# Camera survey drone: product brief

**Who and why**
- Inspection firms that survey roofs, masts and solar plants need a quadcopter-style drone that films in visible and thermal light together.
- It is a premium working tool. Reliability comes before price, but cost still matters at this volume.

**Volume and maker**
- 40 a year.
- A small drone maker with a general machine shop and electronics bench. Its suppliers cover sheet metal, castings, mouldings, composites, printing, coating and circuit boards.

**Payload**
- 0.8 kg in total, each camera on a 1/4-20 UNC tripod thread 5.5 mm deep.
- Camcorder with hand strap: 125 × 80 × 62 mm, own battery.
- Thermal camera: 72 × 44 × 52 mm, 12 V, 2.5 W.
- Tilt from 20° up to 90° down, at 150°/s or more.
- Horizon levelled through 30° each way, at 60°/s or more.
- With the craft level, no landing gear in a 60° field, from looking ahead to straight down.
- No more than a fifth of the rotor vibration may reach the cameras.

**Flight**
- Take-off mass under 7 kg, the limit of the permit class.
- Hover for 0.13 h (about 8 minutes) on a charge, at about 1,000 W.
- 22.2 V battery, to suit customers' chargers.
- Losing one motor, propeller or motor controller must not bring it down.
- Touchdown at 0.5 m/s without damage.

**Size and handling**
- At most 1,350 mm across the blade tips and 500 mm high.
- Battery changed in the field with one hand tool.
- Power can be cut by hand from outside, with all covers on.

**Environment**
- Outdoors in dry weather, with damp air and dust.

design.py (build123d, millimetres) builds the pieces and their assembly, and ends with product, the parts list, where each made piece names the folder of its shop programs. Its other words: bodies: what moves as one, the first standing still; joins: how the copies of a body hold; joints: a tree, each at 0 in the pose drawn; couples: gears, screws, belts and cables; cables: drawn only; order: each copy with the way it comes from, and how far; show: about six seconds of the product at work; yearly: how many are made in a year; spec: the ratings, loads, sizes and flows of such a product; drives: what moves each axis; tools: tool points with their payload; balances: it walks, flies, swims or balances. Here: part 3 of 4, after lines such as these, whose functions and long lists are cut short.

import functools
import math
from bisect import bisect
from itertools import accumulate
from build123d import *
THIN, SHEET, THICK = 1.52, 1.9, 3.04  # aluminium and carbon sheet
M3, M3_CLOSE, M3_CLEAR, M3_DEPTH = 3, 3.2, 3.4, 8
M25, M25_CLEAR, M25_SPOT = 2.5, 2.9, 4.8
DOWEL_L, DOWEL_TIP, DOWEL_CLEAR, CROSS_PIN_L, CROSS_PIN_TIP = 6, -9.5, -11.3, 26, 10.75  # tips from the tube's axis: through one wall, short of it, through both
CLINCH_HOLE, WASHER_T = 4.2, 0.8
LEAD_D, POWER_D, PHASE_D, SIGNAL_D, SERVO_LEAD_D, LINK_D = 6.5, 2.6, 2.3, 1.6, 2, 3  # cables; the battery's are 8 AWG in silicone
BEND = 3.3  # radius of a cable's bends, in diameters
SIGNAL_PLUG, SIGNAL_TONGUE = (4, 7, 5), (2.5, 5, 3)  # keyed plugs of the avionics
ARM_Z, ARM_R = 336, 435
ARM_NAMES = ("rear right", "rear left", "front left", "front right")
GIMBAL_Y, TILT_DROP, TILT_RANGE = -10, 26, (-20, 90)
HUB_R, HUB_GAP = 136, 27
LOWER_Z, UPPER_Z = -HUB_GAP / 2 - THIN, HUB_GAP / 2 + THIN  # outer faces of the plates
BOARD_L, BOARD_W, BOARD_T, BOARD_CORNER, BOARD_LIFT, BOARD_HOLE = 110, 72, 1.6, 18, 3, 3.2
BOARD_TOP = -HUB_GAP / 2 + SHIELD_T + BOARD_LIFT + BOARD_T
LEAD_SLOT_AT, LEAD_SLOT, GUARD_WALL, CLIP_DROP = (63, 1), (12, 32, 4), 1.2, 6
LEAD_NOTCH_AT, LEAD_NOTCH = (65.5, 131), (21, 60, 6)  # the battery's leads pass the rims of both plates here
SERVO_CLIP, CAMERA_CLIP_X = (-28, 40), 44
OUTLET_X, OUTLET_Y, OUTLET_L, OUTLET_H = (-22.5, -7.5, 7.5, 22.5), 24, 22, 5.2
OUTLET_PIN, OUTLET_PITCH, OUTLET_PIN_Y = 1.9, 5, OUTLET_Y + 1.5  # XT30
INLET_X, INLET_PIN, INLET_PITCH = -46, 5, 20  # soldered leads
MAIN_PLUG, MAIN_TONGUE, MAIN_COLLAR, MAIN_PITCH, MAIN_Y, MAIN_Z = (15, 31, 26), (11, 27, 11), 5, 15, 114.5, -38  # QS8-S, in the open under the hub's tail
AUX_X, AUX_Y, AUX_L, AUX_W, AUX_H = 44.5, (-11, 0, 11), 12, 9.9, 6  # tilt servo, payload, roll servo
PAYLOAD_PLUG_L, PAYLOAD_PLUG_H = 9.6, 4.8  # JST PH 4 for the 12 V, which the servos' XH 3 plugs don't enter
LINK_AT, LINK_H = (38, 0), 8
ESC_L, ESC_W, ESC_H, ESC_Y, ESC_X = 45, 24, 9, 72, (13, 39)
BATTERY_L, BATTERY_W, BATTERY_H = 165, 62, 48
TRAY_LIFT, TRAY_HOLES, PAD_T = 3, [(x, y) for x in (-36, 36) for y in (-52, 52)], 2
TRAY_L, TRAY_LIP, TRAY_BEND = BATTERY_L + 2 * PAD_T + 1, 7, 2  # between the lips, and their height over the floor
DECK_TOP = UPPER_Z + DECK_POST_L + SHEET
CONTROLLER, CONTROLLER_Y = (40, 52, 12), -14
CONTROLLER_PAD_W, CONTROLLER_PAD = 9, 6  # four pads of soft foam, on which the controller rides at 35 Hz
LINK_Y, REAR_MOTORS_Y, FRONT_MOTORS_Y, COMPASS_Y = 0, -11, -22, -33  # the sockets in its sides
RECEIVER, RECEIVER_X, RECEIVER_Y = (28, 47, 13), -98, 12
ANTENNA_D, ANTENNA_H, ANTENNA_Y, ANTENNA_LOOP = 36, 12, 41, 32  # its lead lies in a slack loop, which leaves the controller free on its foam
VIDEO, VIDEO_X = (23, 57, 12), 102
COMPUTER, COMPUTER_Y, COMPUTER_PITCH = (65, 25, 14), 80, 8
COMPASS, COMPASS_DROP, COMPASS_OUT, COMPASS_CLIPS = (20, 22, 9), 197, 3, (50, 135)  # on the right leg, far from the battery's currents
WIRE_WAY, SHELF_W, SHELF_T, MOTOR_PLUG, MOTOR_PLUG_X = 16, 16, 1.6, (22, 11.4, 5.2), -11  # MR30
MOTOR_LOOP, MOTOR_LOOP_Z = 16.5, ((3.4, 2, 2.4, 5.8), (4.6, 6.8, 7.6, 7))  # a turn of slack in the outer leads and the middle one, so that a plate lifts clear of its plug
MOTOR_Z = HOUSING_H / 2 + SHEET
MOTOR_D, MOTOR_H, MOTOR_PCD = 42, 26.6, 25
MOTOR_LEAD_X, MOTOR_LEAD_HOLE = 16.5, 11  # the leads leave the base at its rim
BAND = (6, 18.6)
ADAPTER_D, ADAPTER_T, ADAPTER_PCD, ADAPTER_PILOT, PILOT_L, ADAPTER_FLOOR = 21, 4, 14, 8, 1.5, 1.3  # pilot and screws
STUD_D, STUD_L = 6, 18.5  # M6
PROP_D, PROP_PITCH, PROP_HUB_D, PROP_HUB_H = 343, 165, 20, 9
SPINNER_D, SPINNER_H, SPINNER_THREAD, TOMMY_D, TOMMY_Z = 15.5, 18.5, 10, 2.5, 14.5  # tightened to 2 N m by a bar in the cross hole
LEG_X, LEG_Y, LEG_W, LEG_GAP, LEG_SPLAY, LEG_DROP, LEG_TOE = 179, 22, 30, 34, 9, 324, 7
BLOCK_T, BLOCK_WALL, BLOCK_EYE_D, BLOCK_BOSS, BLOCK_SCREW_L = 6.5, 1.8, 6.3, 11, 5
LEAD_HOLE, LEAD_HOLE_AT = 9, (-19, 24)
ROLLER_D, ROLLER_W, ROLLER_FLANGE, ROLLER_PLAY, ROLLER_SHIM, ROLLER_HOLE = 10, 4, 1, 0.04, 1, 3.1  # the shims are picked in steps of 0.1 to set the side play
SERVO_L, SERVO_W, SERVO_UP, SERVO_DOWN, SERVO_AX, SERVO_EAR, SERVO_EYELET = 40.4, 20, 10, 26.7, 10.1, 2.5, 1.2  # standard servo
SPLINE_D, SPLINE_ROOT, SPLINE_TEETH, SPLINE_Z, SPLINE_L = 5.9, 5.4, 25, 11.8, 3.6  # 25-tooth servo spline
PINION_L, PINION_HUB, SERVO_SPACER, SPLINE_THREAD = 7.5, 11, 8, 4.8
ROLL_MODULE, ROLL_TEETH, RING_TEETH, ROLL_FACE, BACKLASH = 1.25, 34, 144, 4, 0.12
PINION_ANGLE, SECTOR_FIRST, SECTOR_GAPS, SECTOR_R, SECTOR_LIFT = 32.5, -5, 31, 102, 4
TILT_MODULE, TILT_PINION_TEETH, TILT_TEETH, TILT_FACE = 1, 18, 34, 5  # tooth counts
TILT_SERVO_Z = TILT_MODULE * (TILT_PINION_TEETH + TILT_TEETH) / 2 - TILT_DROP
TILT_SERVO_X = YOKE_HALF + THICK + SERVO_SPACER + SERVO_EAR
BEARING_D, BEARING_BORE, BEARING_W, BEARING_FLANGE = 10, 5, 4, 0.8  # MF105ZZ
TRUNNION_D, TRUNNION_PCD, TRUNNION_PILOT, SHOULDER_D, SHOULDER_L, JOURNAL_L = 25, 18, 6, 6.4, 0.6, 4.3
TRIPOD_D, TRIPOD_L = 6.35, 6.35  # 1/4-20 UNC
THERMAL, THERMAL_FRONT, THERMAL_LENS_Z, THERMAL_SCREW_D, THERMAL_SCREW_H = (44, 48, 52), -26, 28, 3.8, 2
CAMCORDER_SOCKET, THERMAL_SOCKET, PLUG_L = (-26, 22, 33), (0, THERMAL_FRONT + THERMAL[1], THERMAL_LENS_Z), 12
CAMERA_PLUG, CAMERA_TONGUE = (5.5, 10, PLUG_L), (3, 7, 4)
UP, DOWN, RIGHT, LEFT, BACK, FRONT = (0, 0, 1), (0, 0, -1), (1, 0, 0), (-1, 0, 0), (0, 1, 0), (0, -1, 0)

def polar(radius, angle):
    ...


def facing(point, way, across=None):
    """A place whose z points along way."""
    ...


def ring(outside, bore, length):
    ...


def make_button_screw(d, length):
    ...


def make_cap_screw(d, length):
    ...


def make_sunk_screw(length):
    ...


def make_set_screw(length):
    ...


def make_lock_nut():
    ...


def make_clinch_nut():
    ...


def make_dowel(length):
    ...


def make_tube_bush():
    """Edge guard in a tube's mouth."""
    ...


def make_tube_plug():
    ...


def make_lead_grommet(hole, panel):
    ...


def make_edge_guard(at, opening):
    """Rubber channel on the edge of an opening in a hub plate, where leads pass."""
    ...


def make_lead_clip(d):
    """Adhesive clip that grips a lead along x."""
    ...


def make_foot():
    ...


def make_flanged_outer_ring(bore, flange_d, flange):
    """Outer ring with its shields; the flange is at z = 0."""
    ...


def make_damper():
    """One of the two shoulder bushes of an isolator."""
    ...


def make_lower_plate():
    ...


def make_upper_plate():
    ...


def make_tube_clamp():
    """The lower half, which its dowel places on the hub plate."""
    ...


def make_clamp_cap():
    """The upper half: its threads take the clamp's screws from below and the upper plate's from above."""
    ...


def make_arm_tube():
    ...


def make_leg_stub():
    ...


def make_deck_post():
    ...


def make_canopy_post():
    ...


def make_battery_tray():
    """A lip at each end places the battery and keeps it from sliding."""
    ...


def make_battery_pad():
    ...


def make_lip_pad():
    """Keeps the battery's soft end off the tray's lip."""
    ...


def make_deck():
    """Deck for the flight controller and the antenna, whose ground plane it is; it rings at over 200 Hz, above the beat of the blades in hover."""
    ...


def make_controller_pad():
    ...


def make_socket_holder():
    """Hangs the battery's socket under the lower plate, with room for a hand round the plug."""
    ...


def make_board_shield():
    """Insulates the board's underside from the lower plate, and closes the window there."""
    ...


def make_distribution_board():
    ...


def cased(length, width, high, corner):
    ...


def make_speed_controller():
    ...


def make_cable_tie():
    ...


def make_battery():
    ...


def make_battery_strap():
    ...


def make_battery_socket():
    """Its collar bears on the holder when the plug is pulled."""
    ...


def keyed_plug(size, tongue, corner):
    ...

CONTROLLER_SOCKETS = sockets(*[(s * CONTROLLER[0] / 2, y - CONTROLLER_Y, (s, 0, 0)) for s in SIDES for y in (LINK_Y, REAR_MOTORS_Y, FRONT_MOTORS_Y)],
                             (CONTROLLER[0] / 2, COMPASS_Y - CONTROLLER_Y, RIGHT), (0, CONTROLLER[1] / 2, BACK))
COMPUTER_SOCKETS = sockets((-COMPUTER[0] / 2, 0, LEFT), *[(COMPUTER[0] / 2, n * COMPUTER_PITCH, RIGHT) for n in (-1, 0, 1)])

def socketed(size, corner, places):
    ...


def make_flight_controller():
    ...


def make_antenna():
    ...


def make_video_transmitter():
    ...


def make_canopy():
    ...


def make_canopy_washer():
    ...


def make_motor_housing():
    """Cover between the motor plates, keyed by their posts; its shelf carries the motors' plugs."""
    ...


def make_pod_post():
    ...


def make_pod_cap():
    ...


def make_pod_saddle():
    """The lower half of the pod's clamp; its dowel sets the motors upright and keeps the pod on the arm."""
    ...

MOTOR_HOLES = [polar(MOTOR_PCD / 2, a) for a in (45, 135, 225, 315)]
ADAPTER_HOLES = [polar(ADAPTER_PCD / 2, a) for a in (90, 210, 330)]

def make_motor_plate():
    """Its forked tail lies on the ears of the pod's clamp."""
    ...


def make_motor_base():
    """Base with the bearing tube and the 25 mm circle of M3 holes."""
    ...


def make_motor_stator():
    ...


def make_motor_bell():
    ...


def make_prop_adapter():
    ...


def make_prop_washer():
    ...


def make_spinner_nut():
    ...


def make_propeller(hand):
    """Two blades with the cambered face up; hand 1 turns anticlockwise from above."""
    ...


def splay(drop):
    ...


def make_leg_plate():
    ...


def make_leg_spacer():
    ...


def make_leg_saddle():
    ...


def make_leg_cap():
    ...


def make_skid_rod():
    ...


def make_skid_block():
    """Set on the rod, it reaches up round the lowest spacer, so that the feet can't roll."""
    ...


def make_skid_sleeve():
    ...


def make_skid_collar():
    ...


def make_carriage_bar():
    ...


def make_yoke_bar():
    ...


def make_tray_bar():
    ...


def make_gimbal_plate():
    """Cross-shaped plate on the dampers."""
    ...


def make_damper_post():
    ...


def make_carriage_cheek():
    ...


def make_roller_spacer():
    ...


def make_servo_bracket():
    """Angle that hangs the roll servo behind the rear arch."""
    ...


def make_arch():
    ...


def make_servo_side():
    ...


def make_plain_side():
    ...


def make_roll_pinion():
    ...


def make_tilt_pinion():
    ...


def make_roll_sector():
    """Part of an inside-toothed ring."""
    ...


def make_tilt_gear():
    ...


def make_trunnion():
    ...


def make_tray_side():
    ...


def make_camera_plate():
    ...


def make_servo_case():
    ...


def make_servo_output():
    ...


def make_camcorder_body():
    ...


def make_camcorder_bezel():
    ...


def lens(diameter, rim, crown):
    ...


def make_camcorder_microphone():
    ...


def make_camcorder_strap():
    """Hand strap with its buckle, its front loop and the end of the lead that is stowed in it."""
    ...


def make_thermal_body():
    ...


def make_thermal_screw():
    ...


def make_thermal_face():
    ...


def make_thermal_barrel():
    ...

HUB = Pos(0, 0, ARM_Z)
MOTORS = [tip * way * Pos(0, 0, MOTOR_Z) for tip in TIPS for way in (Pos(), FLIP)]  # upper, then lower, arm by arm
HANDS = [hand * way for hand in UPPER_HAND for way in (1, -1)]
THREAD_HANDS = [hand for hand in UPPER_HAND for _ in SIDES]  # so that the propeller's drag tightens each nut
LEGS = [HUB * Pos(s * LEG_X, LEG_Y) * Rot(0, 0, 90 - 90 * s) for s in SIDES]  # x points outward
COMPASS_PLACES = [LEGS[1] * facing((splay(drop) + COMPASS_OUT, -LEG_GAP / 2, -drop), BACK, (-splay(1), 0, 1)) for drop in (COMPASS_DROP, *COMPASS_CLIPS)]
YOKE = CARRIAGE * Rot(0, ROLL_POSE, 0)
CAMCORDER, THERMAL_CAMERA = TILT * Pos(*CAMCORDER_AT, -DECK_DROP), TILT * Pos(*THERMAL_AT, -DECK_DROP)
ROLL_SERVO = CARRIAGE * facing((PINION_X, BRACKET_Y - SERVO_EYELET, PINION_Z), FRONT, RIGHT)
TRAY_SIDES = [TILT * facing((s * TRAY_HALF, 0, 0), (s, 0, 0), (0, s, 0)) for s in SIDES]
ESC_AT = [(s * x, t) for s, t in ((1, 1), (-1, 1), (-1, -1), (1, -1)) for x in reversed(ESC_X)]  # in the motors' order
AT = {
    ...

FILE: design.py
    "Thermal camera lens": [THERMAL_CAMERA * facing((0, THERMAL_FRONT - 17, THERMAL_LENS_Z), FRONT)],
}


def placed(name, piece):
    return [place * piece for place in AT[name]]


if __name__ == "__main__":
    assembly = Compound(children=[
        *placed("Lower hub plate", make_lower_plate()),  # Lower hub plate
        *placed("Upper hub plate", make_upper_plate()),  # Upper hub plate
        *placed("Tube clamp", make_tube_clamp()),  # Tube clamp
        *placed("Clamp cap", make_clamp_cap()),  # Clamp cap
        *placed("Clamp dowel", make_dowel(DOWEL_L)),  # Clamp dowel
        *placed("Stub pin", make_dowel(CROSS_PIN_L)),  # Stub pin
        *placed("Clamp screw, thread lock", make_cap_screw(M3, 20)),  # Clamp screw, thread lock
        *placed("Hub plate screw, thread lock", make_button_screw(M3, 8)),  # Hub plate screw, thread lock
        *placed("Arm tube", make_arm_tube()),  # Arm tube
        *placed("Tube bush", make_tube_bush()),  # Tube bush
        *placed("Leg stub", make_leg_stub()),  # Leg stub
        *placed("Tube plug", make_tube_plug()),  # Tube plug
        *placed("Edge guard", make_edge_guard(LEAD_SLOT_AT, LEAD_SLOT)),  # Edge guard
        *placed("Notch guard", make_edge_guard(LEAD_NOTCH_AT, LEAD_NOTCH)),  # Notch guard
        *placed("Lead clip", make_lead_clip(SERVO_LEAD_D)),  # Lead clip
        *placed("Thick lead clip", make_lead_clip(LINK_D)),  # Thick lead clip
        *placed("Distribution board", make_distribution_board()),  # Distribution board
        *placed("Board shield", make_board_shield()),  # Board shield
        *placed("Board spacer", ring(6, 3.2, BOARD_LIFT)),  # Board spacer
        *placed("Board screw", make_button_screw(M3, 12)),  # Board screw
        *placed("Board nut", make_lock_nut()),  # Board nut
        *placed("Power connector", cased(10.2, OUTLET_L, OUTLET_H, 1)),  # Power connector
        *placed("Lead connector", cased(AUX_L, AUX_W, AUX_H, 0.6)),  # Lead connector
        *placed("Payload connector", cased(PAYLOAD_PLUG_L, AUX_W, PAYLOAD_PLUG_H, 0.6)),  # Payload connector
        *placed("Controller connector", cased(4.5, 17.9, LINK_H, 0.6)),  # Controller connector
        *placed("Battery socket", make_battery_socket()),  # Battery socket
        *placed("Battery plug", keyed_plug(MAIN_PLUG, MAIN_TONGUE, 3)),  # Battery plug
        *placed("Socket holder", make_socket_holder()),  # Socket holder
        *placed("Holder nut", make_clinch_nut()),  # Holder nut
        *placed("Holder washer", ring(9, M3_CLOSE, WASHER_T)),  # Holder washer
        *placed("Holder screw, thread lock", make_button_screw(M3, 8)),  # Holder screw, thread lock
        *placed("Speed controller", make_speed_controller()),  # Speed controller
        *placed("Cable tie", make_cable_tie()),  # Cable tie
        *placed("Battery tray", make_battery_tray()),  # Battery tray
        *placed("Battery tray spacer", ring(6, 3.2, TRAY_LIFT)),  # Battery tray spacer
        *placed("Battery tray screw, thread lock", make_button_screw(M3, 8)),  # Battery tray screw, thread lock
        *placed("Battery tray nut", make_clinch_nut()),  # Battery tray nut
        *placed("Battery pad", make_battery_pad()),  # Battery pad
        *placed("Lip pad", make_lip_pad()),  # Lip pad
        *placed("Battery", make_battery()),  # Battery
        *placed("Battery strap", make_battery_strap()),  # Battery strap
        *placed("Deck post", make_deck_post()),  # Deck post
        *placed("Deck screw, thread lock", make_button_screw(M3, 6)),  # Deck screw, thread lock
        *placed("Deck", make_deck()),  # Deck
        *placed("Controller pad", make_controller_pad()),  # Controller pad
        *placed("Flight controller", make_flight_controller()),  # Flight controller
        *placed("Receiver", cased(*RECEIVER, 2)),  # Receiver
        *placed("Satellite antenna", make_antenna()),  # Satellite antenna
        *placed("Compass", cased(*COMPASS, 2)),  # Compass
        *placed("Video transmitter", make_video_transmitter()),  # Video transmitter
        *placed("Payload computer", socketed(COMPUTER, 2, COMPUTER_SOCKETS)),  # Payload computer
        *placed("Signal plug", keyed_plug(SIGNAL_PLUG, SIGNAL_TONGUE, 0.9)),  # Signal plug
        *placed("Canopy", make_canopy()),  # Canopy
        *placed("Canopy post", make_canopy_post()),  # Canopy post
        *placed("Canopy post screw, thread lock", make_button_screw(M3, 6)),  # Canopy post screw, thread lock
        *placed("Canopy washer", make_canopy_washer()),  # Canopy washer
        *placed("Canopy screw, nylon patch", make_button_screw(M3, 10)),  # Canopy screw, nylon patch
        *placed("Motor housing", make_motor_housing()),  # Motor housing
        *placed("Pod post", make_pod_post()),  # Pod post
        *placed("Pod saddle", make_pod_saddle()),  # Pod saddle
        *placed("Pod cap", make_pod_cap()),  # Pod cap
        *placed("Pod dowel", make_dowel(DOWEL_L)),  # Pod dowel
        *placed("Motor connector", cased(*MOTOR_PLUG, 1)),  # Motor connector
        *placed("Socket screw, thread lock", make_cap_screw(M3, 16)),  # Socket screw, thread lock
        *placed("Fork screw, thread lock", make_button_screw(M3, 8)),  # Fork screw, thread lock
        *placed("Motor plate", make_motor_plate()),  # Motor plate
        *placed("Motor plate screw, thread lock", make_button_screw(M25, 6)),  # Motor plate screw, thread lock
        *placed("Motor screw, thread lock", make_button_screw(M3, 6)),  # Motor screw, thread lock
        *placed("Motor grommet", make_lead_grommet(MOTOR_LEAD_HOLE, SHEET)),  # Motor grommet
        *placed("Motor base", make_motor_base()),  # Motor base
        *placed("Motor stator", make_motor_stator()),  # Motor stator
        *placed("Motor bearing", ring(11, 5, 5)),  # Motor bearing
        *placed("Motor bell", make_motor_bell()),  # Motor bell
        *placed("Motor flux ring", ring(MOTOR_D, MOTOR_D - 2.4, BAND[1] - BAND[0])),  # Motor flux ring
        *placed("Propeller adapter", make_prop_adapter()),  # Propeller adapter
        *placed("Left-hand propeller adapter", make_prop_adapter()),  # Left-hand propeller adapter
        *placed("Adapter screw, thread lock", make_cap_screw(M25, 5)),  # Adapter screw, thread lock
        *placed("Propeller CCW", make_propeller(1)),  # Propeller CCW
        *placed("Propeller CW", make_propeller(-1)),  # Propeller CW
        *placed("Propeller washer", make_prop_washer()),  # Propeller washer
        *placed("Spinner nut", make_spinner_nut()),  # Spinner nut
        *placed("Left-hand spinner nut", make_spinner_nut()),  # Left-hand spinner nut
        *placed("Leg plate", make_leg_plate()),  # Leg plate
        *placed("Leg spacer", make_leg_spacer()),  # Leg spacer
        *placed("Leg screw, thread lock", make_button_screw(M3, 6)),  # Leg screw, thread lock
        *placed("Saddle screw, thread lock", make_button_screw(M3, 8)),  # Saddle screw, thread lock
        *placed("Leg saddle", make_leg_saddle()),  # Leg saddle
        *placed("Leg cap", make_leg_cap()),  # Leg cap
        *placed("Leg cap screw, thread lock", make_cap_screw(M25, 12)),  # Leg cap screw, thread lock
        *placed("Skid rod", make_skid_rod()),  # Skid rod

        *placed("Skid block", make_skid_block()),  # Skid block
        *placed("Block screw, thread lock", make_set_screw(BLOCK_SCREW_L)),  # Block screw, thread lock
        *placed("Skid sleeve", make_skid_sleeve()),  # Skid sleeve
        *placed("Skid collar", make_skid_collar()),  # Skid collar
        *placed("Collar screw, thread lock", make_set_screw(M3)),  # Collar screw, thread lock
        *placed("Foot", make_foot()),  # Foot
        *placed("Damper post", make_damper_post()),  # Damper post
        *placed("Damper screw, thread lock", make_button_screw(M3, 6)),  # Damper screw, thread lock
        *placed("Damper washer", ring(12, 3.2, 1)),  # Damper washer
        *placed("Damper", make_damper()),  # Damper
        *placed("Gimbal plate", make_gimbal_plate()),  # Gimbal plate
        *placed("Carriage bar", make_carriage_bar()),  # Carriage bar
        *placed("Carriage cheek", make_carriage_cheek()),  # Carriage cheek
        *placed("Carriage screw, thread lock", make_button_screw(M3, 8)),  # Carriage screw, thread lock
        *placed("Roller spacer", make_roller_spacer()),  # Roller spacer
        *placed("Roller shim", ring(5, 3.1, ROLLER_SHIM)),  # Roller shim
        *placed("Roller inner ring", ring(4.8, M3 + 0.02, ROLLER_W)),  # Roller inner ring
        *placed("Roller outer ring", make_flanged_outer_ring(4.8, 11.5, ROLLER_FLANGE)),  # Roller outer ring
        *placed("Roller screw, thread lock", make_button_screw(M3, 12)),  # Roller screw, thread lock
        *placed("Servo bracket", make_servo_bracket()),  # Servo bracket
        *placed("Bracket screw, thread lock", make_button_screw(M3, 8)),  # Bracket screw, thread lock
        *placed("Bracket nut", make_clinch_nut()),  # Bracket nut
        *placed("Bracket washer", ring(9, M3_CLOSE, WASHER_T)),  # Bracket washer
        *placed("Servo case", make_servo_case()),  # Servo case
        *placed("Servo output", make_servo_output()),  # Servo output
        *placed("Roll servo screw", make_button_screw(M3, 12)),  # Roll servo screw
        *placed("Roll servo nut", make_lock_nut()),  # Roll servo nut
        *placed("Tilt servo screw, thread lock", make_button_screw(M3, 8)),  # Tilt servo screw, thread lock
        *placed("Spacer screw, thread lock", make_sunk_screw(6)),  # Spacer screw, thread lock
        *placed("Tilt servo spacer", ring(6, M3, SERVO_SPACER)),  # Tilt servo spacer
        *placed("Roll pinion", make_roll_pinion()),  # Roll pinion
        *placed("Tilt pinion", make_tilt_pinion()),  # Tilt pinion
        *placed("Pinion screw, thread lock", make_button_screw(M3, 8)),  # Pinion screw, thread lock
        *placed("Arch", make_arch()),  # Arch
        *placed("Yoke bar", make_yoke_bar()),  # Yoke bar
        *placed("Arch screw, thread lock", make_button_screw(M3, 8)),  # Arch screw, thread lock
        *placed("Roll sector", make_roll_sector()),  # Roll sector
        *placed("Sector spacer", ring(6, 3.2, SECTOR_LIFT)),  # Sector spacer
        *placed("Sector screw", make_button_screw(M3, 16)),  # Sector screw
        *placed("Sector nut", make_lock_nut()),  # Sector nut
        *placed("Sector end screw, thread lock", make_button_screw(M3, 16)),  # Sector end screw, thread lock
        *placed("Servo side plate", make_servo_side()),  # Servo side plate
        *placed("Lead grommet", make_lead_grommet(LEAD_HOLE, THICK)),  # Lead grommet
        *placed("Plain side plate", make_plain_side()),  # Plain side plate
        *placed("Side plate screw, thread lock", make_button_screw(M3, 8)),  # Side plate screw, thread lock
        *placed("Tilt bearing outer ring", make_flanged_outer_ring(SHOULDER_D, 11.6, BEARING_FLANGE)),  # Tilt bearing outer ring
        *placed("Tilt bearing inner ring", ring(SHOULDER_D, BEARING_BORE, BEARING_W)),  # Tilt bearing inner ring
        *placed("Tilt gear", make_tilt_gear()),  # Tilt gear
        *placed("Trunnion", make_trunnion()),  # Trunnion
        *placed("Tray side", make_tray_side()),  # Tray side
        *placed("Trunnion screw, thread lock", make_button_screw(M3, 6)),  # Trunnion screw, thread lock
        *placed("Tray bar", make_tray_bar()),  # Tray bar
        *placed("Tray screw, thread lock", make_button_screw(M3, 8)),  # Tray screw, thread lock
        *placed("Camera plate", make_camera_plate()),  # Camera plate
        *placed("Camera screw, nylon patch", make_button_screw(TRIPOD_D, TRIPOD_L)),  # Camera screw, nylon patch
        *placed("Stop washer", ring(9, M3_CLOSE, WASHER_T)),  # Stop washer
        *placed("Stop screw", make_button_screw(M3, 8)),  # Stop screw
        *placed("Stop nut", make_lock_nut()),  # Stop nut
        *placed("Camcorder body", make_camcorder_body()),  # Camcorder body
        *placed("Camcorder strap", make_camcorder_strap()),  # Camcorder strap
        *placed("Camcorder bezel", make_camcorder_bezel()),  # Camcorder bezel
        *placed("Camcorder lens", lens(24, 2, 4.5)),  # Camcorder lens
        *placed("Camcorder lens ring", ring(25.8, 24.2, 3.5)),  # Camcorder lens ring
        *placed("Camcorder microphone", make_camcorder_microphone()),  # Camcorder microphone
        *placed("Thermal camera body", make_thermal_body()),  # Thermal camera body
        *placed("Thermal camera face", make_thermal_face()),  # Thermal camera face
        *placed("Thermal camera screw", make_thermal_screw()),  # Thermal camera screw
        *placed("Thermal camera barrel", make_thermal_barrel()),  # Thermal camera barrel
        *placed("Camera plug", keyed_plug(CAMERA_PLUG, CAMERA_TONGUE, 2)),  # Camera plug
        *placed("Thermal camera lens", lens(18, 1.5, 2.5)),  # Thermal camera lens
    ])

# ================================================================ the product
MOTOR = "brushless outrunner motor 3512, 400 KV, 22.2 V, 450 W, sensorless"
SERVO = "hobby servo standard 60 g, digital, 270 deg, 2 N m, 6 V, with potentiometer"
ROLLER = "flanged ball bearing F623ZZ, 3 x 10 x 4"
BEARING = "flanged ball bearing MF105ZZ, 5 x 10 x 4"
HANDYCAM = "HD camcorder with its own battery"
IMAGER = "thermal camera 382 x 288, 12 V 2.5 W"
CARBON = ("carbon fibre in epoxy", "dark grey plastic")  # material and finish
STUD_THREAD = {"male": True, "d": STUD_D, "pitch": 1, "from": [0, 0, ADAPTER_T + STUD_L], "to": [0, 0, ADAPTER_T + PROP_HUB_H]}
TRIPOD = {"male": False, "d": TRIPOD_D, "pitch": 1.27, "from": [0, 0, 0], "to": [0, 0, 5.5]}


def made(folder, material="aluminium 6061-T6", finish="black anodised", **more):
    return {"folder": folder, "material": material, "finish": finish, **more}


def unit(name, material, finish, grams, **more):
    return {"bought": name, "material": material, "finish": finish, "grams": grams, **more}


def steel(name):
    return {"bought": name, "finish": "blackened steel"}


def bright(name):
    return {"bought": name, "finish": "stainless steel"}


def tapped(d, start, end):
    return {"male": False, "d": d, "pitch": {M25: 0.45, M3: 0.5, STUD_D: 1}[d], "from": list(start), "to": list(end)}


def every(*names):
    return [f"{name}-{k + 1}" for name in names for k in range(len(AT[name]))]


def share(k, of, *names):
    """The k-th of so many equal shares of each piece's copies."""
    return [copy for name in names for n in [len(AT[name]) // of] for copy in every(name)[k * n:(k + 1) * n]]


def by_hand(hands, right, left):
    """Rotor by rotor, the copies of a piece that comes in two hands."""
    return [f"{right if hand > 0 else left}-{hands[:k + 1].count(hand)}" for k, hand in enumerate(hands)]


def numbers(vector):
    return [round(v, 4) for v in vector]


def place_of(copy):
    name, _, k = copy.rpartition("-")
    return AT[name][int(k) - 1]


def way_of(place, way=UP):
    return numbers((place * Pos(way)).position - place.position)


def hinge(name, on, place, way=UP, **more):
    return {"name": name, "type": "hinge", "on": on, "moves": name, "at": numbers(place.position), "axis": way_of(place, way), **more}


def put(copies, way=UP, travel=40):
    return [{"put": copies, "from": list(way), "travel": travel}]


def drive_in(copies, travel=15, way=UP):
    """Steps that bring each copy in along its own axis."""
    ways = {}
    for copy in copies:
        ways.setdefault(tuple(v + 0.0 for v in way_of(place_of(copy), way)), []).append(copy)
    return [step for along, those in ways.items() for step in put(those, along, travel)]


def group(name, steps, way=UP, travel=40):
    return [{"group": name, "steps": steps}] + put(["@" + name], way, travel)


ROTORS = [f"{arm} {level} rotor" for arm in ARM_NAMES for level in ("upper", "lower")]
PROPELLERS = by_hand(HANDS, "Propeller CCW", "Propeller CW")
STUDS = by_hand(THREAD_HANDS, "Propeller adapter", "Left-hand propeller adapter")
NUTS = by_hand(THREAD_HANDS, "Spinner nut", "Left-hand spinner nut")
ROLL_RATIO, TILT_RATIO = RING_TEETH / ROLL_TEETH, TILT_TEETH / TILT_PINION_TEETH
CAMCORDER_PARTS = every("Camcorder body", "Camcorder strap", "Camcorder bezel", "Camcorder lens", "Camcorder lens ring", "Camcorder microphone")
THERMAL_PARTS = every("Thermal camera body", "Thermal camera face", "Thermal camera screw", "Thermal camera barrel", "Thermal camera lens")
CONNECTORS = every("Power connector", "Lead connector", "Payload connector", "Controller connector")
PENNY_WASHER = unit("large or penny washer ISO7093 M3, 9 x 0.8, zinc steel", "mild steel", "zinc steel", 0.35)
BROACHING_NUT = unit("broaching nut M3 for 1.5 mm laminate, zinc steel", "mild steel", "zinc steel", 0.33, threads=[tapped(M3, (0, 0, -0.9), (0, 0, 1.5))])
TUBES = every("Arm tube", "Leg stub")
DOWELS = every("Clamp dowel")
CLAMP_PINS = [*DOWELS[:8], "Stub pin-1", DOWELS[8], "Stub pin-2", DOWELS[9]]  # clamp by clamp
PLUGGED = ["Flight controller-1"] * len(CONTROLLER_SOCKETS) + ["Payload computer-1"] * len(COMPUTER_SOCKETS) + ["Video transmitter-1"]


def plugs_of(*cases):
    return drive_in([plug for plug, case in zip(every("Signal plug"), PLUGGED) if case in cases], 5)


def motor_steps(k):
    out = way_of(MOTORS[k])
    return (put(share(k, 8, "Motor plate"), out) + drive_in(share(k, 8, "Motor grommet")) + put(share(k, 8, "Motor base", "Motor stator", "Motor bearing", "Motor bell", "Motor flux ring"), out)
            + drive_in(share(k, 8, "Motor screw, thread lock")) + drive_in([STUDS[k]]) + drive_in(share(k, 8, "Adapter screw, thread lock")))


def tip_steps(k):
    own, name, upper, lower = lambda piece: share(k, 4, piece), ARM_NAMES[k], 2 * k, 2 * k + 1
    screw_on = lambda motor, screw: drive_in(share(motor, 8, screw + " screw, thread lock"))
    pod = motor_steps(lower) + put(own("Pod post")) + screw_on(lower, "Motor plate")
    pod += group(name + " saddle", put(own("Pod saddle")) + put(own("Pod dowel"))) + screw_on(lower, "Fork")
    pod += group(name + " housing", put(own("Motor housing")) + drive_in(own("Motor connector")))
    steps = group(name + " pod", pod, DOWN) + put(own("Pod cap")) + drive_in(own("Socket screw, thread lock"), 25)
    return steps + group(ROTORS[upper] + " motor", motor_steps(upper)) + screw_on(upper, "Fork") + screw_on(upper, "Motor plate")


def leg_steps(k):
    own, name, out = lambda *pieces: share(k, 2, *pieces), ("left", "right")[k], way_of(LEGS[k], BACK)
    plates, screws = own("Leg plate"), [share(2 * k + n, 4, "Leg screw, thread lock", "Saddle screw, thread lock") for n in (0, 1)]
    steps = put(plates[:1]) + put(own("Leg spacer"), out) + group(name + " saddle", put(own("Leg saddle")) + put([f"Stub pin-{k + 3}"]), out) + drive_in(screws[0])
    steps += put(own("Skid block") + (["Compass-1"] + every("Lead clip")[2:]) * k, out) + put(plates[1:], out) + drive_in(screws[1])
    steps += drive_in(own("Skid rod"), 260) + drive_in(own("Block screw, thread lock"), 8) + drive_in(own("Skid sleeve"), 200) + drive_in(own("Skid collar"), 80)
    steps += drive_in(own("Collar screw, thread lock"), 8) + drive_in(own("Foot"), 30)
    return group(name + " leg", steps, DOWN, 30) + put(own("Leg cap")) + drive_in(own("Leg cap screw, thread lock"))


def hub_steps():
    """The hub stays open until the arms are wired; each tube is clamped as it is laid in."""
    steps = put(every("Lower hub plate")) + drive_in(every("Holder nut")) + put(every("Edge guard")) + put(share(0, 2, "Notch guard"))
    steps += put(every("Lead clip")[:2] + every("Thick lead clip"), DOWN) + put(every("Board shield")) + put(every("Board spacer"))
    steps += group("board", put(every("Distribution board")) + put(CONNECTORS)) + drive_in(every("Board screw")) + drive_in(every("Board nut"))
    steps += put(every("Speed controller")) + [{"put": [tie], "in_place": "tied"} for tie in every("Cable tie")]
    for k, (tube, end) in enumerate(zip(TUBES, every("Tube bush", "Tube plug"))):
        for clamp, pin in zip(share(k, 6, "Tube clamp"), CLAMP_PINS[2 * k:]):
            steps += group(clamp.lower(), put([clamp]) + put([pin]))
        steps += group(tube.lower(), put([tube]) + drive_in([end])) + put(share(k, 6, "Clamp cap")) + drive_in(share(k, 6, "Clamp screw, thread lock"), 25)
    for case in ("Payload computer-1", "Video transmitter-1"):
        steps += group(case.lower(), put([case]) + plugs_of(case), DOWN)
    return steps


def top_steps():
    top = put(every("Upper hub plate")) + drive_in(every("Battery tray nut")) + put(share(1, 2, "Notch guard")) + put(every("Deck post", "Canopy post", "Receiver"))
    top += drive_in(share(0, 2, "Deck screw, thread lock") + every("Canopy post screw, thread lock"))
    steps = group("hub top", top) + drive_in(every("Hub plate screw, thread lock"))
    steps += group("socket", put(every("Socket holder")) + put(every("Battery socket"), LEFT), DOWN)
    return steps + drive_in(every("Holder washer")) + drive_in(every("Holder screw, thread lock"))


def gimbal_steps():
    screws, arch_screws, across = every("Carriage screw, thread lock"), every("Arch screw, thread lock"), way_of(YOKE, RIGHT)
    servo = lambda k: share(k, 2, "Servo case", "Servo output")
    pinion = lambda k, name: drive_in([name]) + drive_in(share(k, 2, "Pinion screw, thread lock"))
    bearing = lambda k: drive_in(share(k, 2, "Tilt bearing outer ring", "Tilt bearing inner ring"), 10, DOWN)
    steps = put(["Carriage cheek-1"]) + put(every("Carriage bar", "Roller spacer"), BACK) + put(["Carriage cheek-2"], BACK) + drive_in(screws[:4])
    roller = lambda k: share(k, 8, "Roller inner ring", "Roller outer ring")
    for k in (0, 1, 4, 5):  # under the arches
        steps += drive_in(share(k, 8, "Roller shim")) + drive_in(roller(k)) + drive_in(share(k, 8, "Roller screw, thread lock"))
    rear = put(["Arch-2"]) + put(every("Yoke bar"), FRONT) + drive_in(arch_screws[4:]) + put(every("Sector spacer"), BACK) + put(["Roll sector-1"], BACK)
    rear += drive_in(every("Sector screw", "Sector end screw, thread lock"), 20) + drive_in(every("Sector nut"))
    steps += group("rear arch", rear, BACK, 70) + put(["Arch-1"], FRONT) + drive_in(arch_screws[:4])
    for k in (2, 3, 6, 7):  # set down on the arches, then tightened
        steps += put(share(k, 8, "Roller shim"), UP, 20) + put(roller(k), UP, 20) + drive_in(share(k, 8, "Roller screw, thread lock"))
    isolators = drive_in(every("Damper")) + put(every("Damper post")) + drive_in(every("Damper washer")) + drive_in(share(1, 2, "Damper screw, thread lock"))
    steps += group("gimbal top", put(["Gimbal plate-1"]) + isolators) + drive_in(screws[4:], 25)
    roll = put(["Servo bracket-1"]) + drive_in(every("Bracket nut")) + put(servo(0), FRONT, 50) + drive_in(every("Roll servo screw")) + drive_in(every("Roll servo nut"))
    steps += [{"group": "roll drive", "steps": roll + pinion(0, "Roll pinion-1")},
              {"put": ["@roll drive"], "path": [[0, ROLL_FACE + 0.2, 0], [0, 0, -12], [0, 60, 0]]}]  # slid into mesh on a 0.1 feeler, then tightened
    steps += drive_in(every("Bracket washer")) + drive_in(every("Bracket screw, thread lock"))
    steps += group("plain side", put(["Plain side plate-1"]) + bearing(1), across) + drive_in(share(1, 2, "Side plate screw, thread lock"))
    ends = [group(f"tray end {k + 1}", put(share(k, 2, "Tray side")) + drive_in([hub]) + drive_in(share(k, 2, "Trunnion screw, thread lock")), way_of(TRAY_SIDES[k])) for k, hub in enumerate(("Tilt gear-1", "Trunnion-1"))]
    tray = put(["Camera plate-1"]) + drive_in(every("Tray bar"), 20, DOWN) + drive_in(share(1, 2, "Tray screw, thread lock")) + ends[0] + ends[1] + drive_in(share(0, 2, "Tray screw, thread lock"))
    steps += group("tray", tray + drive_in(["Stop washer-1"]) + drive_in(["Stop screw-1"]) + drive_in(["Stop nut-1"]), way_of(YOKE, LEFT), 8)
    drive = put(["Servo side plate-1"]) + bearing(0) + drive_in(["Lead grommet-1"]) + drive_in(every("Tilt servo spacer"), 15, DOWN) + drive_in(every("Spacer screw, thread lock"))
    drive += drive_in(servo(1), 20, DOWN) + drive_in(every("Tilt servo screw, thread lock"), 20) + pinion(1, "Tilt pinion-1")
    steps += group("tilt drive", drive, way_of(YOKE, LEFT)) + drive_in(share(0, 2, "Side plate screw, thread lock"))
    return group("gimbal", steps, DOWN, 20) + drive_in(share(0, 2, "Damper screw, thread lock"), 100)


def camera_steps():
    lift = [numbers(Vector(way_of(YOKE)) * 3), [0, -140, 0]]
    return [{"put": CAMCORDER_PARTS, "path": lift}, {"put": THERMAL_PARTS, "path": lift}] + drive_in(every("Camera screw, nylon patch")) + drive_in(every("Camera plug"), 8)


def closing_steps():
    """The battery is plugged last of all, from outside."""
    steps = put(every("Battery tray spacer")) + group("battery seat", put(["Battery tray-1"]) + put(["Battery pad-1"]) + drive_in(every("Lip pad")), UP, 70) + drive_in(every("Battery tray screw, thread lock"))
    steps += put(["Deck-1"]) + drive_in(share(1, 2, "Deck screw, thread lock")) + put(every("Controller pad", "Satellite antenna")) + put(["Flight controller-1"]) + plugs_of("Flight controller-1")
    steps += [{"put": ["Battery-1"], "path": [[0, 0, TRAY_LIP - PAD_T + 0.3], [0, -220, 0]]}] + [{"put": [strap], "in_place": "tied"} for strap in every("Battery strap")]
    steps += put(["Canopy-1"], UP, 130) + put(every("Canopy washer")) + drive_in(every("Canopy screw, nylon patch"))
    return steps + put(PROPELLERS[::2]) + put(PROPELLERS[1::2], DOWN) + drive_in(every("Propeller washer")) + drive_in(NUTS) + drive_in(["Battery plug-1"])


OUTLET_Z, AUX_Z, ESC_Z = BOARD_TOP + OUTLET_H / 2, BOARD_TOP + AUX_H / 2, (ESC_H - HUB_GAP) / 2
CONTROLLER_Z, CONTROLLER_SIDE, CLIPPED_Z = DECK_TOP + CONTROLLER_PAD + CLIP_DROP, CONTROLLER[0] / 2 + SIGNAL_PLUG[2], LOWER_Z - CLIP_DROP
COMPUTER_END, DROP_X, SLOT_X = COMPUTER[0] / 2 + SIGNAL_PLUG[2], 34.5, 64


def run(body, place, d, *corners):
    """Points and directions of a cable that runs straight from corner to corner and bends round each."""
    points = [(place * Pos(corner)).position for corner in corners]
    ways = [(b - a).normalized() for a, b in zip(points, points[1:])]
    stations = [(points[0], ways[0])]
    for corner, a, b in zip(points[1:], ways, ways[1:]):
        angle, inward = a.get_angle(b), (b - a * a.dot(b)).normalized()
        centre, count = corner + (inward - a * math.tan(math.radians(angle / 2))) * BEND * d, math.ceil(angle / 46)
        for c, s in (polar(1, angle * k / count) for k in range(count + 1)):
            stations.append((centre + (a * s - inward * c) * BEND * d, a * c + inward * s))
    stations.append((points[-1], ways[-1]))
    kept = [this for this, after in zip(stations, stations[1:]) if (after[0] - this[0]).length > 1] + stations[-1:]
    return [[body, numbers(point), numbers(way)] for point, way in kept]


def cable(d, colour, *runs):
    """A cable along runs of (body, place, corners); between two runs it hangs free."""
    return {"d": d, "finish": f"{colour} plastic", "through": [station for body, place, corners in runs for station in run(body, place, d, *corners)]}


def hub_cable(d, colour, *corners, s=1, t=1):
    return cable(d, colour, ("frame", HUB, [(s * x, t * y, z) for x, y, z in corners]))


def battery_leads():
    """From the battery's rear end down past the hub's rim to its plug, and from the socket back over the upper plate to the board."""
    half, turn, leads = MAIN_PLUG[2] / 2, BATTERY_L / 2 + 23, []
    for colour, s, out, high, low in (("red", 1, 62, 34, 26.5), ("black", -1, 70, 41.5, 33.5)):
        pin, pad = MAIN_Y - s * MAIN_PITCH / 2, s * INLET_PITCH / 2
        leads.append(hub_cable(LEAD_D, colour, (12, BATTERY_L / 2, high), (12, turn, high), (out, turn, high), (out, pin, MAIN_Z), (3 * half, pin, MAIN_Z)))
        leads.append(hub_cable(LEAD_D, colour, (-half - MAIN_COLLAR, pin, MAIN_Z), (-out, pin, MAIN_Z), (-out, turn + 5 + s, low), (INLET_X, pad, low), (INLET_X, pad, BOARD_TOP)))
    return leads


def rotor_cables(k):
    """Supply, command and three phases of one speed controller."""
    (x, t), upper = ESC_AT[k], 1 - k % 2
    s, x, end = math.copysign(1, x), abs(x), ESC_Y + ESC_L
    outlet, inlet, signal_x = OUTLET_X[2 + upper], (9, 31)[upper], (20, 28.5)[upper]
    cables = [hub_cable(POWER_D, colour, (outlet + OUTLET_PITCH / 2 * side, OUTLET_Y + OUTLET_L, OUTLET_Z), (outlet + OUTLET_PITCH / 2 * side, 51, OUTLET_Z),
                        (inlet + 1.8 * side, 66, ESC_Z - 1), (inlet + 1.8 * side, ESC_Y, ESC_Z - 1), s=s, t=t) for colour, side in (("red", s * t), ("black", -s * t))]
    y, foot = (REAR_MOTORS_Y if t > 0 else FRONT_MOTORS_Y) + t * 2.4 * (upper - 0.5), 14 + 5 * upper
    cables.append(hub_cable(SIGNAL_D, "white", (CONTROLLER_SIDE, t * y, CONTROLLER_Z), (DROP_X, t * y, CONTROLLER_Z), (DROP_X, foot, 0), (signal_x, 42, 0), (signal_x, 57, -1),
                            (signal_x, 67, ESC_Z + 3), (signal_x, ESC_Y, ESC_Z + 3), s=s, t=t))
    high, way, colour = (2.5, 6.5)[upper], 2 * upper - 1, ("blue", "black")[upper]
    plug_z, plug_end = way * (SHELF_T + MOTOR_PLUG[2]) / 2, lambda side: ARM_R + MOTOR_PLUG_X + side * MOTOR_PLUG[0] / 2
    along = lambda reach, aside, z: ((reach - aside) / math.sqrt(2), (reach + aside) / math.sqrt(2), z)
    for n in (-1, 0, 1):
        start, lane, aside, rim = x + 5 * n, 20 + 2.6 * n, 2.6 * n, ARM_R + MOTOR_LEAD_X + 1
        cables.append(hub_cable(PHASE_D, colour, (start, end, ESC_Z), (start, end + 9, ESC_Z), (start, end + 9, 6.5), (start, 108, 6.5), (lane, 74, high), (lane, lane + aside * math.sqrt(2), high),
                                along(80, aside, high), along(130, aside, plug_z), along(plug_end(-1), aside, plug_z), s=s, t=t))
        heights, wide = MOTOR_LOOP_Z[n == 0], math.copysign(MOTOR_LOOP, n)
        loop = [along(plug_end(1) + ahead, aside + across, way * z) for (ahead, across), z in zip(((MOTOR_LOOP, 0), (MOTOR_LOOP, wide), (0, wide), (0, 0)), heights)]
        cables.append(hub_cable(PHASE_D, "black", along(plug_end(1), aside, plug_z), *loop, along(rim, aside, way * heights[-1]), along(rim - 2, aside, way * (MOTOR_Z + 6)), s=s, t=t))
    return cables


def avionics_cables():
    """Under the canopy and the hub, and behind the right leg's front plate."""
    (x, y), out, side = LINK_AT, AUX_X + AUX_L, CONTROLLER_SIDE
    servo = (ROLL_SERVO * Pos(SERVO_AX, 0, 4 - SERVO_DOWN)).position - HUB.position
    compass = (COMPASS_PLACES[0] * Pos(COMPASS[0] / 2, 0, CLIP_DROP)).position - HUB.position
    supply_y, video_y, knee = COMPUTER_Y - COMPUTER_PITCH, COMPUTER_Y + COMPUTER_PITCH, 24
    rear = CONTROLLER_Y + CONTROLLER[1] / 2 + SIGNAL_PLUG[2]
    bend, antenna_z = rear + BEND * SERVO_LEAD_D, DECK_TOP + ANTENNA_H / 3
    return [
        hub_cable(LINK_D, "grey", (x, y, BOARD_TOP + LINK_H), (x, y, CONTROLLER_Z), (side, LINK_Y, CONTROLLER_Z)),
        hub_cable(SERVO_LEAD_D, "grey", (0, rear, CONTROLLER_Z), (0, bend, CONTROLLER_Z), (-ANTENNA_LOOP, bend, CONTROLLER_Z), (-ANTENNA_LOOP, ANTENNA_Y, antenna_z), (-ANTENNA_D / 2, ANTENNA_Y, antenna_z)),
        hub_cable(SERVO_LEAD_D, "grey", (-side, LINK_Y, CONTROLLER_Z), (-40, LINK_Y, CONTROLLER_Z), (-72, RECEIVER_Y, UPPER_Z + CLIP_DROP), (RECEIVER_X + RECEIVER[0] / 2, RECEIVER_Y, UPPER_Z + CLIP_DROP)),
        hub_cable(SERVO_LEAD_D, "white", (side, COMPASS_Y, CONTROLLER_Z), (36, COMPASS_Y + 3, CONTROLLER_Z), (90, -28, 28), (90, -28, -knee), (LEG_X - 25, compass.Y, -knee),
                  (LEG_X + splay(knee) + COMPASS_OUT, compass.Y, -knee), tuple(compass)),
        hub_cable(SERVO_LEAD_D, "light grey", (out, AUX_Y[2], AUX_Z), (SLOT_X, AUX_Y[2], AUX_Z), (SLOT_X, AUX_Y[2], -25), (SLOT_X, servo.Y, -25), (SLOT_X, servo.Y, servo.Z), tuple(servo)),
        hub_cable(SERVO_LEAD_D, "red", (out, AUX_Y[1], AUX_Z), (SLOT_X, AUX_Y[1], AUX_Z), (SLOT_X, AUX_Y[1], -29), (SLOT_X + 6, 30, -29), (SLOT_X + 6, supply_y, -26),
                  (48, supply_y, CLIPPED_Z), (COMPUTER_END, supply_y, CLIPPED_Z)),
        hub_cable(SERVO_LEAD_D, "black", (COMPUTER_END, video_y, CLIPPED_Z), (72, video_y, CLIPPED_Z), (VIDEO_X, 66, CLIPPED_Z), (VIDEO_X, LEG_Y + VIDEO[1] / 2 + SIGNAL_PLUG[2], CLIPPED_Z)),
    ]


def gimbal_cables():
    """Tilt servo, camcorder and thermal camera; each is clipped to the hub, and its loop pulls out as the gimbal rolls and tilts."""
    out, (hole_y, hole_z), exit_z = AUX_X + AUX_L, LEAD_HOLE_AT, TILT_SERVO_Z - SERVO_AX
    hole_y, exit_x, clip_x = hole_y + GIMBAL_Y, 4 - TILT_SERVO_X - SERVO_DOWN, SERVO_CLIP[0]
    back, (x, y, z) = THERMAL_SOCKET[1] + PLUG_L, CAMCORDER_SOCKET
    return [
        cable(SERVO_LEAD_D, "light grey",
              ("frame", HUB, [(out, AUX_Y[0], AUX_Z), (SLOT_X, AUX_Y[0], AUX_Z), (SLOT_X, AUX_Y[0], CLIPPED_Z), (clip_x, AUX_Y[0], CLIPPED_Z), (clip_x, 56, CLIPPED_Z), (-66, 74, -28), (-62, 54, -32)]),
              ("roll", YOKE, [(-74, 22, hole_z + 3), (-74, hole_y, hole_z), (-99, hole_y, hole_z), (-116, -25, 12), (-141, -20, -5), (-149, -20, -27), (-139, -19, -47),
                              (exit_x, -15, -45), (exit_x, -15, exit_z)])),
        cable(SERVO_LEAD_D, "black",
              ("frame", HUB, [(-COMPUTER_END, COMPUTER_Y, CLIPPED_Z), (-58, COMPUTER_Y, CLIPPED_Z), (-58, 86, -40), (-2, 88, -46), (-12, 62, -56), (-36, 50, -76), (-42, 46, -96)]),
              ("tilt", CAMCORDER, [(x - PLUG_L - 8, y + 8, z + 3), (x - PLUG_L - 8, y, z), (x - PLUG_L, y, z)])),
        cable(LINK_D, "black",
              ("frame", HUB, [(COMPUTER_END, COMPUTER_Y, CLIPPED_Z), (58, COMPUTER_Y, CLIPPED_Z), (96, 88, -58), (66, 100, -104), (58, 72, -122)]),
              ("tilt", THERMAL_CAMERA, [(0, back + 4, THERMAL_LENS_Z), (0, back, THERMAL_LENS_Z)])),
    ]


product = {
    "name": "Coaxial eight-rotor survey drone with camera gimbal",
    "yearly": 40,
    "balances": True,
    "pieces": {
        "Lower hub plate": made("lower_plate", *CARBON),
        "Upper hub plate": made("upper_plate", *CARBON),
        "Tube clamp": made("tube_clamp"),
        "Clamp cap": made("clamp_cap"),
        "Clamp dowel": {"bought": "ISO2338 4x6"},
        "Stub pin": {"bought": "ISO2338 4x26"},
        "Clamp screw, thread lock": steel("ISO4762 M3x20"),
        "Hub plate screw, thread lock": steel("ISO7380 M3x8"),
        "Arm tube": made("arm_tube", *CARBON),
        "Tube bush": unit("open rubber bush for 22 mm tube", "rubber EPDM", "black rubber", 0.7),
        "Leg stub": made("leg_stub"),
        "Tube plug": unit("rubber end plug for tube dia. 22 x 1.6", "rubber EPDM", "black rubber", 1.4),
        "Edge guard": unit("rubber edge channel for 1.5 mm sheet, cut to length", "rubber EPDM", "black rubber", 0.6),
        "Notch guard": unit("rubber edge channel for 1.5 mm sheet, cut to length", "rubber EPDM", "black rubber", 0.4),
        "Lead clip": unit("adhesive cable clip for a 2 mm lead", "pa66", "black plastic", 0.3),
        "Thick lead clip": unit("adhesive cable clip for a 3 mm lead", "pa66", "black plastic", 0.3),
        "Distribution board": made("distribution_board", "FR4", "green"),
        "Board shield": made("board_shield", "PET", "black plastic"),
        "Board spacer": unit("round spacer M3 x 3, bore 3.2, outside 6, nylon", "pa6", "black plastic", 0.1),
        "Board screw": steel("ISO7380 M3x12"),
        "Board nut": {"bought": "ISO10511 M3"},
        "Power connector": unit("XT30PW socket with its keyed plug, 30 A", "pa6", "yellow plastic", 2.5),
        "Lead connector": unit("JST XH 3-pin socket with its keyed plug, 3 A", "pa6", "white plastic", 0.8),
        "Payload connector": unit("JST PH 4-pin socket with its keyed plug, 2 A a pin", "pa6", "white plastic", 0.5),
        "Controller connector": unit("JST PH 8-pin socket with its keyed plug, 2 A a pin", "pa6", "white plastic", 0.6),
        "Battery socket": unit("QS8-S socket, 110 A, 180 A peak", "pa66", "black plastic", 22),
        "Battery plug": unit("QS8-S anti-spark plug, 110 A, 180 A peak", "pa66", "red plastic", 20),
        "Socket holder": made("socket_holder", "PA12", "black plastic"),
        "Holder nut": BROACHING_NUT,
        "Holder washer": PENNY_WASHER,
        "Holder screw, thread lock": steel("ISO7380 M3x8"),
        "Speed controller": unit("brushless speed controller 40 A, 26 V, sensorless, with soldered leads", "aluminium and FR4", "dark blue paint", 28),
        "Cable tie": unit("cable tie 2.5 x 160, nylon, 80 N", "pa66", "natural white nylon", 0.45, flexible=True),
        "Battery tray": made("battery_tray", "aluminium 5052-H32"),
        "Battery tray spacer": unit("aluminium round spacer M3 x 3, plain, outside 6", "aluminium", "aluminium", 0.16),
        "Battery tray screw, thread lock": steel("ISO7380 M3x8"),
        "Battery tray nut": BROACHING_NUT,
        "Battery pad": made("battery_pad", "foam", "dark grey foam"),
        "Lip pad": made("lip_pad", "foam", "dark grey foam"),
        "Battery": unit("lithium polymer battery 6S, 22.2 V, 8 Ah, 25C, with balance lead", "lithium polymer", "blue plastic", 1055),
        "Battery strap": unit("hook-and-loop strap 20 x 300", "fabric", "black fabric", 6, flexible=True),
        "Deck post": made("deck_post"),
        "Deck screw, thread lock": steel("ISO7380 M3x6"),
        "Deck": made("deck"),
        "Controller pad": made("controller_pad", "foam", "dark grey foam"),
        "Flight controller": unit("flight controller 5 V 2 W, with gyros, accelerometers and barometer", "ABS", "dark red plastic", 45),
        "Receiver": unit("radio receiver 2.4 GHz, 5 V 0.5 W", "ABS", "dark grey plastic", 17),
        "Satellite antenna": unit("GPS antenna with receiver, 5 V 0.3 W", "ABS", "light grey plastic", 24),
        "Compass": unit("compass, three axes, 5 V 0.05 W, with its lead", "ABS", "white plastic", 6),
        "Video transmitter": unit("video transmitter 5.8 GHz, 12 V 3 W", "aluminium", "black anodised", 32),
        "Payload computer": unit("payload computer with recorder, USB, camera remote and video overlay, 12 V 5 W", "aluminium", "black anodised", 55),
        "Signal plug": unit("keyed signal plug, crimped on its lead", "pa66", "white plastic", 0.3),
        "Canopy": made("canopy", "ASA", "white plastic"),
        "Canopy post": made("canopy_post"),
        "Canopy post screw, thread lock": steel("ISO7380 M3x6"),
        "Canopy washer": made("canopy_washer", finish="aluminium"),
        "Canopy screw, nylon patch": bright("ISO7380 M3x10"),
        "Motor housing": made("motor_housing", "PA12", "black plastic"),
        "Pod post": made("pod_post"),
        "Pod saddle": made("pod_saddle"),
        "Pod cap": made("pod_cap"),
        "Pod dowel": {"bought": "ISO2338 4x6"},
        "Motor connector": unit("MR30 socket with its keyed plug, 3 poles, 15 A, 30 A peak", "pa6", "yellow plastic", 2.6),
        "Socket screw, thread lock": steel("ISO4762 M3x16"),
        "Fork screw, thread lock": steel("ISO7380 M3x8"),
        "Motor plate": made("motor_plate", *CARBON),
        "Motor plate screw, thread lock": steel("ISO7380 M2.5x6"),
        "Motor screw, thread lock": steel("ISO7380 M3x6"),
        "Motor grommet": unit("rubber grommet for an 11 mm hole in a 2 mm panel", "rubber EPDM", "black rubber", 0.25),
        "Motor base": unit(MOTOR, "aluminium 7075", "black anodised", 16, threads=[tapped(M3, (x, y, 0), (x, y, 4.8)) for x, y in MOTOR_HOLES]),
        "Motor stator": unit(MOTOR, "copper on silicon steel", "copper", 64),
        "Motor bearing": unit(MOTOR, "bearing steel", "steel", 2),
        "Motor bell": unit(MOTOR, "aluminium and steel", "aluminium", 36, threads=[tapped(M25, (x, y, MOTOR_H), (x, y, MOTOR_H - 5)) for x, y in ADAPTER_HOLES]),
        "Motor flux ring": unit(MOTOR, "steel", "black paint", 15),
        "Propeller adapter": made("prop_adapter", "aluminium 7075-T6", "aluminium", threads=[STUD_THREAD]),
        "Left-hand propeller adapter": made("prop_adapter_left", "aluminium 7075-T6", "aluminium", threads=[{**STUD_THREAD, "left": True}]),
        "Adapter screw, thread lock": steel("ISO4762 M2.5x5"),
        "Propeller CCW": unit("propeller 13.5 x 6.5 in, two blades, CCW", "PA6-GF30", "#a9a9a9 plastic", 27),
        "Propeller CW": unit("propeller 13.5 x 6.5 in, two blades, CW", "PA6-GF30", "#a9a9a9 plastic", 27),
        "Propeller washer": made("prop_washer", finish="aluminium"),
        "Spinner nut": made("spinner_nut", finish="aluminium", threads=[tapped(STUD_D, (0, 0, 0), (0, 0, SPINNER_THREAD))]),
        "Left-hand spinner nut": made("spinner_nut_left", finish="aluminium", threads=[{**tapped(STUD_D, (0, 0, 0), (0, 0, SPINNER_THREAD)), "left": True}]),
        "Leg plate": made("leg_plate", CARBON[0], "white paint"),
        "Leg spacer": made("leg_spacer"),
        "Leg screw, thread lock": steel("ISO7380 M3x6"),
        "Saddle screw, thread lock": steel("ISO7380 M3x8"),
        "Leg saddle": made("leg_saddle"),
        "Leg cap": made("leg_cap"),
        "Leg cap screw, thread lock": steel("ISO4762 M2.5x12"),
        "Skid rod": unit("pultruded carbon rod 10 x 400", "carbon fibre in epoxy", "dark grey plastic", 49),
        "Skid block": made("skid_block"),
        "Block screw, thread lock": steel("ISO4026 M3x5"),
        "Skid sleeve": made("skid_sleeve", "rubber EPDM", "black rubber"),
        "Skid collar": made("skid_collar"),
        "Collar screw, thread lock": steel("ISO4026 M3x3"),
        "Foot": unit("rubber skid end cap for 10 mm rod", "rubber EPDM", "black rubber", 10),
        "Damper post": made("damper_post"),
        "Damper screw, thread lock": steel("ISO7380 M3x6"),
        "Damper washer": unit("penny washer M3, 12 x 1, stainless", "stainless steel 304", "stainless steel", 0.8),
        "Damper": unit("silicone gel isolator bush 13 x 8, 4 N/mm, for an 8.5 mm hole", "silicone", "blue rubber", 1),
        "Gimbal plate": made("gimbal_plate", *CARBON),
        "Carriage bar": made("carriage_bar"),
        "Carriage cheek": made("carriage_cheek", *CARBON),
        "Carriage screw, thread lock": steel("ISO7380 M3x8"),
        "Roller spacer": made("roller_spacer"),
        "Roller shim": unit("shim ring 3 x 5 x 1, stainless", "stainless steel 304", "stainless steel", 0.1),
        "Roller inner ring": unit(ROLLER, "bearing steel", "steel", 0.4),
        "Roller outer ring": unit(ROLLER, "bearing steel", "steel", 1.4),
        "Roller screw, thread lock": bright("ISO7380 M3x12"),
        "Servo bracket": made("servo_bracket", "aluminium 5052-H32"),
        "Bracket screw, thread lock": steel("ISO7380 M3x8"),
        "Bracket nut": {"bought": "CLINCH M3"},
        "Bracket washer": PENNY_WASHER,
        "Servo case": unit(SERVO, "pa6, glass-filled", "black plastic", 58.8),

        "Servo output": unit(SERVO, "steel", "steel", 1.2, threads=[tapped(M3, (0, 0, SPLINE_Z + SPLINE_L), (0, 0, SPLINE_Z + SPLINE_L - SPLINE_THREAD))]),
        "Roll servo screw": steel("ISO7380 M3x12"),
        "Roll servo nut": {"bought": "ISO10511 M3"},
        "Tilt servo screw, thread lock": bright("ISO7380 M3x8"),
        "Spacer screw, thread lock": steel("ISO10642 M3x6"),
        "Tilt servo spacer": unit("aluminium round standoff M3 x 8, tapped through, outside 6", "aluminium", "black anodised", 0.46, threads=[tapped(M3, (0, 0, 0), (0, 0, SERVO_SPACER))]),
        "Roll pinion": made("roll_pinion"),
        "Tilt pinion": made("tilt_pinion", "stainless steel 303", "stainless steel"),
        "Pinion screw, thread lock": steel("ISO7380 M3x8"),
        "Arch": made("arch"),
        "Yoke bar": made("yoke_bar"),
        "Arch screw, thread lock": steel("ISO7380 M3x8"),
        "Roll sector": made("roll_sector", "acetal (POM)", "black plastic"),
        "Sector spacer": unit("round spacer M3 x 4, bore 3.2, outside 6, nylon", "pa6", "black plastic", 0.1),
        "Sector screw": steel("ISO7380 M3x16"),
        "Sector nut": {"bought": "ISO10511 M3"},
        "Sector end screw, thread lock": steel("ISO7380 M3x16"),
        "Servo side plate": made("servo_side"),
        "Lead grommet": unit("rubber grommet for a 9 mm hole in a 3 mm panel", "rubber EPDM", "black rubber", 0.2),
        "Plain side plate": made("plain_side"),
        "Side plate screw, thread lock": bright("ISO7380 M3x8"),
        "Tilt bearing outer ring": unit(BEARING, "bearing steel", "steel", 1),
        "Tilt bearing inner ring": unit(BEARING, "bearing steel", "steel", 0.4),
        "Tilt gear": made("tilt_gear", "aluminium 7075-T6"),
        "Trunnion": made("trunnion", "aluminium 7075-T6"),
        "Tray side": made("tray_side", *CARBON),
        "Trunnion screw, thread lock": steel("ISO7380 M3x6"),
        "Tray bar": made("tray_bar"),
        "Tray screw, thread lock": bright("ISO7380 M3x8"),
        "Camera plate": made("camera_plate", *CARBON),
        "Camera screw, nylon patch": unit("button head screw 1/4-20 UNC x 1/4", "stainless steel 304", "stainless steel", 3, threads=[{**TRIPOD, "male": True, "to": [0, 0, -TRIPOD_L]}]),
        "Stop washer": PENNY_WASHER,
        "Stop screw": bright("ISO7380 M3x8"),
        "Stop nut": {"bought": "ISO10511 M3"},
        "Camcorder body": unit(HANDYCAM, "PC-ABS", "#262626 plastic", 470, threads=[TRIPOD]),
        "Camcorder strap": unit(HANDYCAM, "nylon fabric", "#1e1e1e plastic", 10),
        "Camcorder bezel": unit(HANDYCAM, "aluminium", "chrome", 1),
        "Camcorder lens": unit(HANDYCAM, "glass", "dark grey paint", 4),
        "Camcorder lens ring": unit(HANDYCAM, "aluminium", "chrome", 0.6),
        "Camcorder microphone": unit(HANDYCAM, "steel", "steel", 5),
        "Thermal camera body": unit(IMAGER, "aluminium", "black anodised", 215, threads=[TRIPOD]),
        "Thermal camera face": unit(IMAGER, "aluminium", "aluminium", 35),
        "Thermal camera screw": unit(IMAGER, "steel", "blackened steel", 0.2),
        "Thermal camera barrel": unit(IMAGER, "aluminium", "black anodised", 55),
        "Camera plug": unit("keyed camera plug, moulded on its lead", "pvc", "black plastic", 1.5),
        "Thermal camera lens": unit(IMAGER, "germanium", "chrome", 5),
    },
    "bodies": {
        "frame": ["Lower hub plate-1"],
        **{rotor: share(k, 8, "Motor bell", "Motor flux ring", "Adapter screw, thread lock", "Propeller washer") + [STUDS[k], PROPELLERS[k], NUTS[k]] for k, rotor in enumerate(ROTORS)},
        "roll": every("Arch", "Yoke bar", "Arch screw, thread lock", "Roll sector", "Sector spacer", "Sector screw", "Sector nut", "Sector end screw, thread lock", "Servo side plate", "Plain side plate", "Side plate screw, thread lock",
                      "Tilt bearing outer ring", "Tilt servo screw, thread lock", "Tilt servo spacer", "Spacer screw, thread lock", "Lead grommet") + ["Servo case-2"],
        "tilt": every("Tilt bearing inner ring", "Tilt gear", "Trunnion", "Tray side", "Trunnion screw, thread lock", "Tray bar", "Tray screw, thread lock", "Camera plate", "Camera screw, nylon patch", "Stop washer", "Stop screw", "Stop nut", "Camera plug") + CAMCORDER_PARTS + THERMAL_PARTS,
        "roll pinion": ["Roll pinion-1"] + share(0, 2, "Servo output", "Pinion screw, thread lock"),
        "tilt pinion": ["Tilt pinion-1"] + share(1, 2, "Servo output", "Pinion screw, thread lock"),
        **{f"roller {k + 1}": [copy] for k, copy in enumerate(every("Roller outer ring"))},
    },
    "joins": [
        *[[copy, TUBES[k % 12 // 2], "clamp"] for k, copy in enumerate(every("Tube clamp", "Clamp cap"))],
        *[[a, b, "press"] for a, b in zip(every("Tube bush", "Tube plug"), TUBES)],
        *[[a, b, "clamp"] for a, b in zip(every("Pod saddle", "Pod cap", "Leg saddle", "Leg cap"), every("Arm tube", "Arm tube", "Leg stub", "Leg stub"))],
        *[[a, b, "press"] for a, b in zip(CLAMP_PINS + every("Pod dowel") + share(1, 2, "Stub pin"), every("Tube clamp", "Pod saddle", "Leg saddle"))],
        *[[copy, plate, "press"] for nut, plate in (("Holder nut", "Lower hub plate-1"), ("Battery tray nut", "Upper hub plate-1"), ("Bracket nut", "Servo bracket-1")) for copy in every(nut)],
        *[[copy, f"Skid rod-{k % 4 // 2 + 1}", "press"] for k, copy in enumerate(every("Skid sleeve", "Foot"))],
        *[[copy, "Distribution board-1", "solder"] for copy in CONNECTORS],
        *[[copy, "Lower hub plate-1", "glue"] for copy in every("Speed controller", "Video transmitter", "Payload computer", "Thick lead clip") + share(0, 2, "Lead clip")],  # double-sided tape, which peels off
        *[[copy, "Leg plate-3", "glue"] for copy in every("Compass") + share(1, 2, "Lead clip")], ["Receiver-1", "Upper hub plate-1", "glue"],  # the same tape
        *[[copy, f"Motor housing-{k // 2 + 1}", "glue"] for k, copy in enumerate(every("Motor connector"))],  # the arm's half of each is taped to the shelf
        ["Battery socket-1", "Socket holder-1", "glue"],
        *[[f"Cable tie-{2 * (x > 0) + (t > 0) + 1}", copy, "tie"] for (x, t), copy in zip(ESC_AT, every("Speed controller"))],
        *[[copy, other, "tie"] for copy in every("Battery strap") for other in ("Battery-1", "Battery tray-1")],  # hook and loop, opened for each flight
        *[[copy, "Deck-1", "glue"] for copy in every("Controller pad", "Satellite antenna")],  # double-sided tape
        *[[copy, "Camcorder body-1", "glue"] for copy in every("Camcorder bezel", "Camcorder lens", "Camcorder lens ring", "Camcorder microphone")],  # fixed by the camcorder's maker
        *[["Flight controller-1", copy, "glue"] for copy in every("Controller pad")], *[[copy, "Battery tray-1", "glue"] for copy in every("Battery pad", "Lip pad")],  # self-adhesive foam
        *[[a, b, "press"] for a, b in zip(every("Camera plug", "Battery plug", "Signal plug"), every("Camcorder body", "Thermal camera body", "Battery socket") + PLUGGED)],  # plugged by hand, held by their contacts
        *[[a, b, "snap"] for a, b in zip(every("Motor grommet", "Lead grommet", "Edge guard"), every("Motor plate", "Servo side plate", "Lower hub plate"))],
        *[[copy, plate, "snap"] for k, plate in enumerate(every("Lower hub plate", "Upper hub plate")) for copy in share(k, 2, "Notch guard")],
        *[[a, b, "press"] for a, b in zip(every("Tilt bearing outer ring"), every("Servo side plate", "Plain side plate"))],
        *[[a, b, "press"] for a, b in zip(every("Tilt bearing inner ring"), every("Tilt gear", "Trunnion"))],  # a push fit by hand, up to the shoulder
    ],
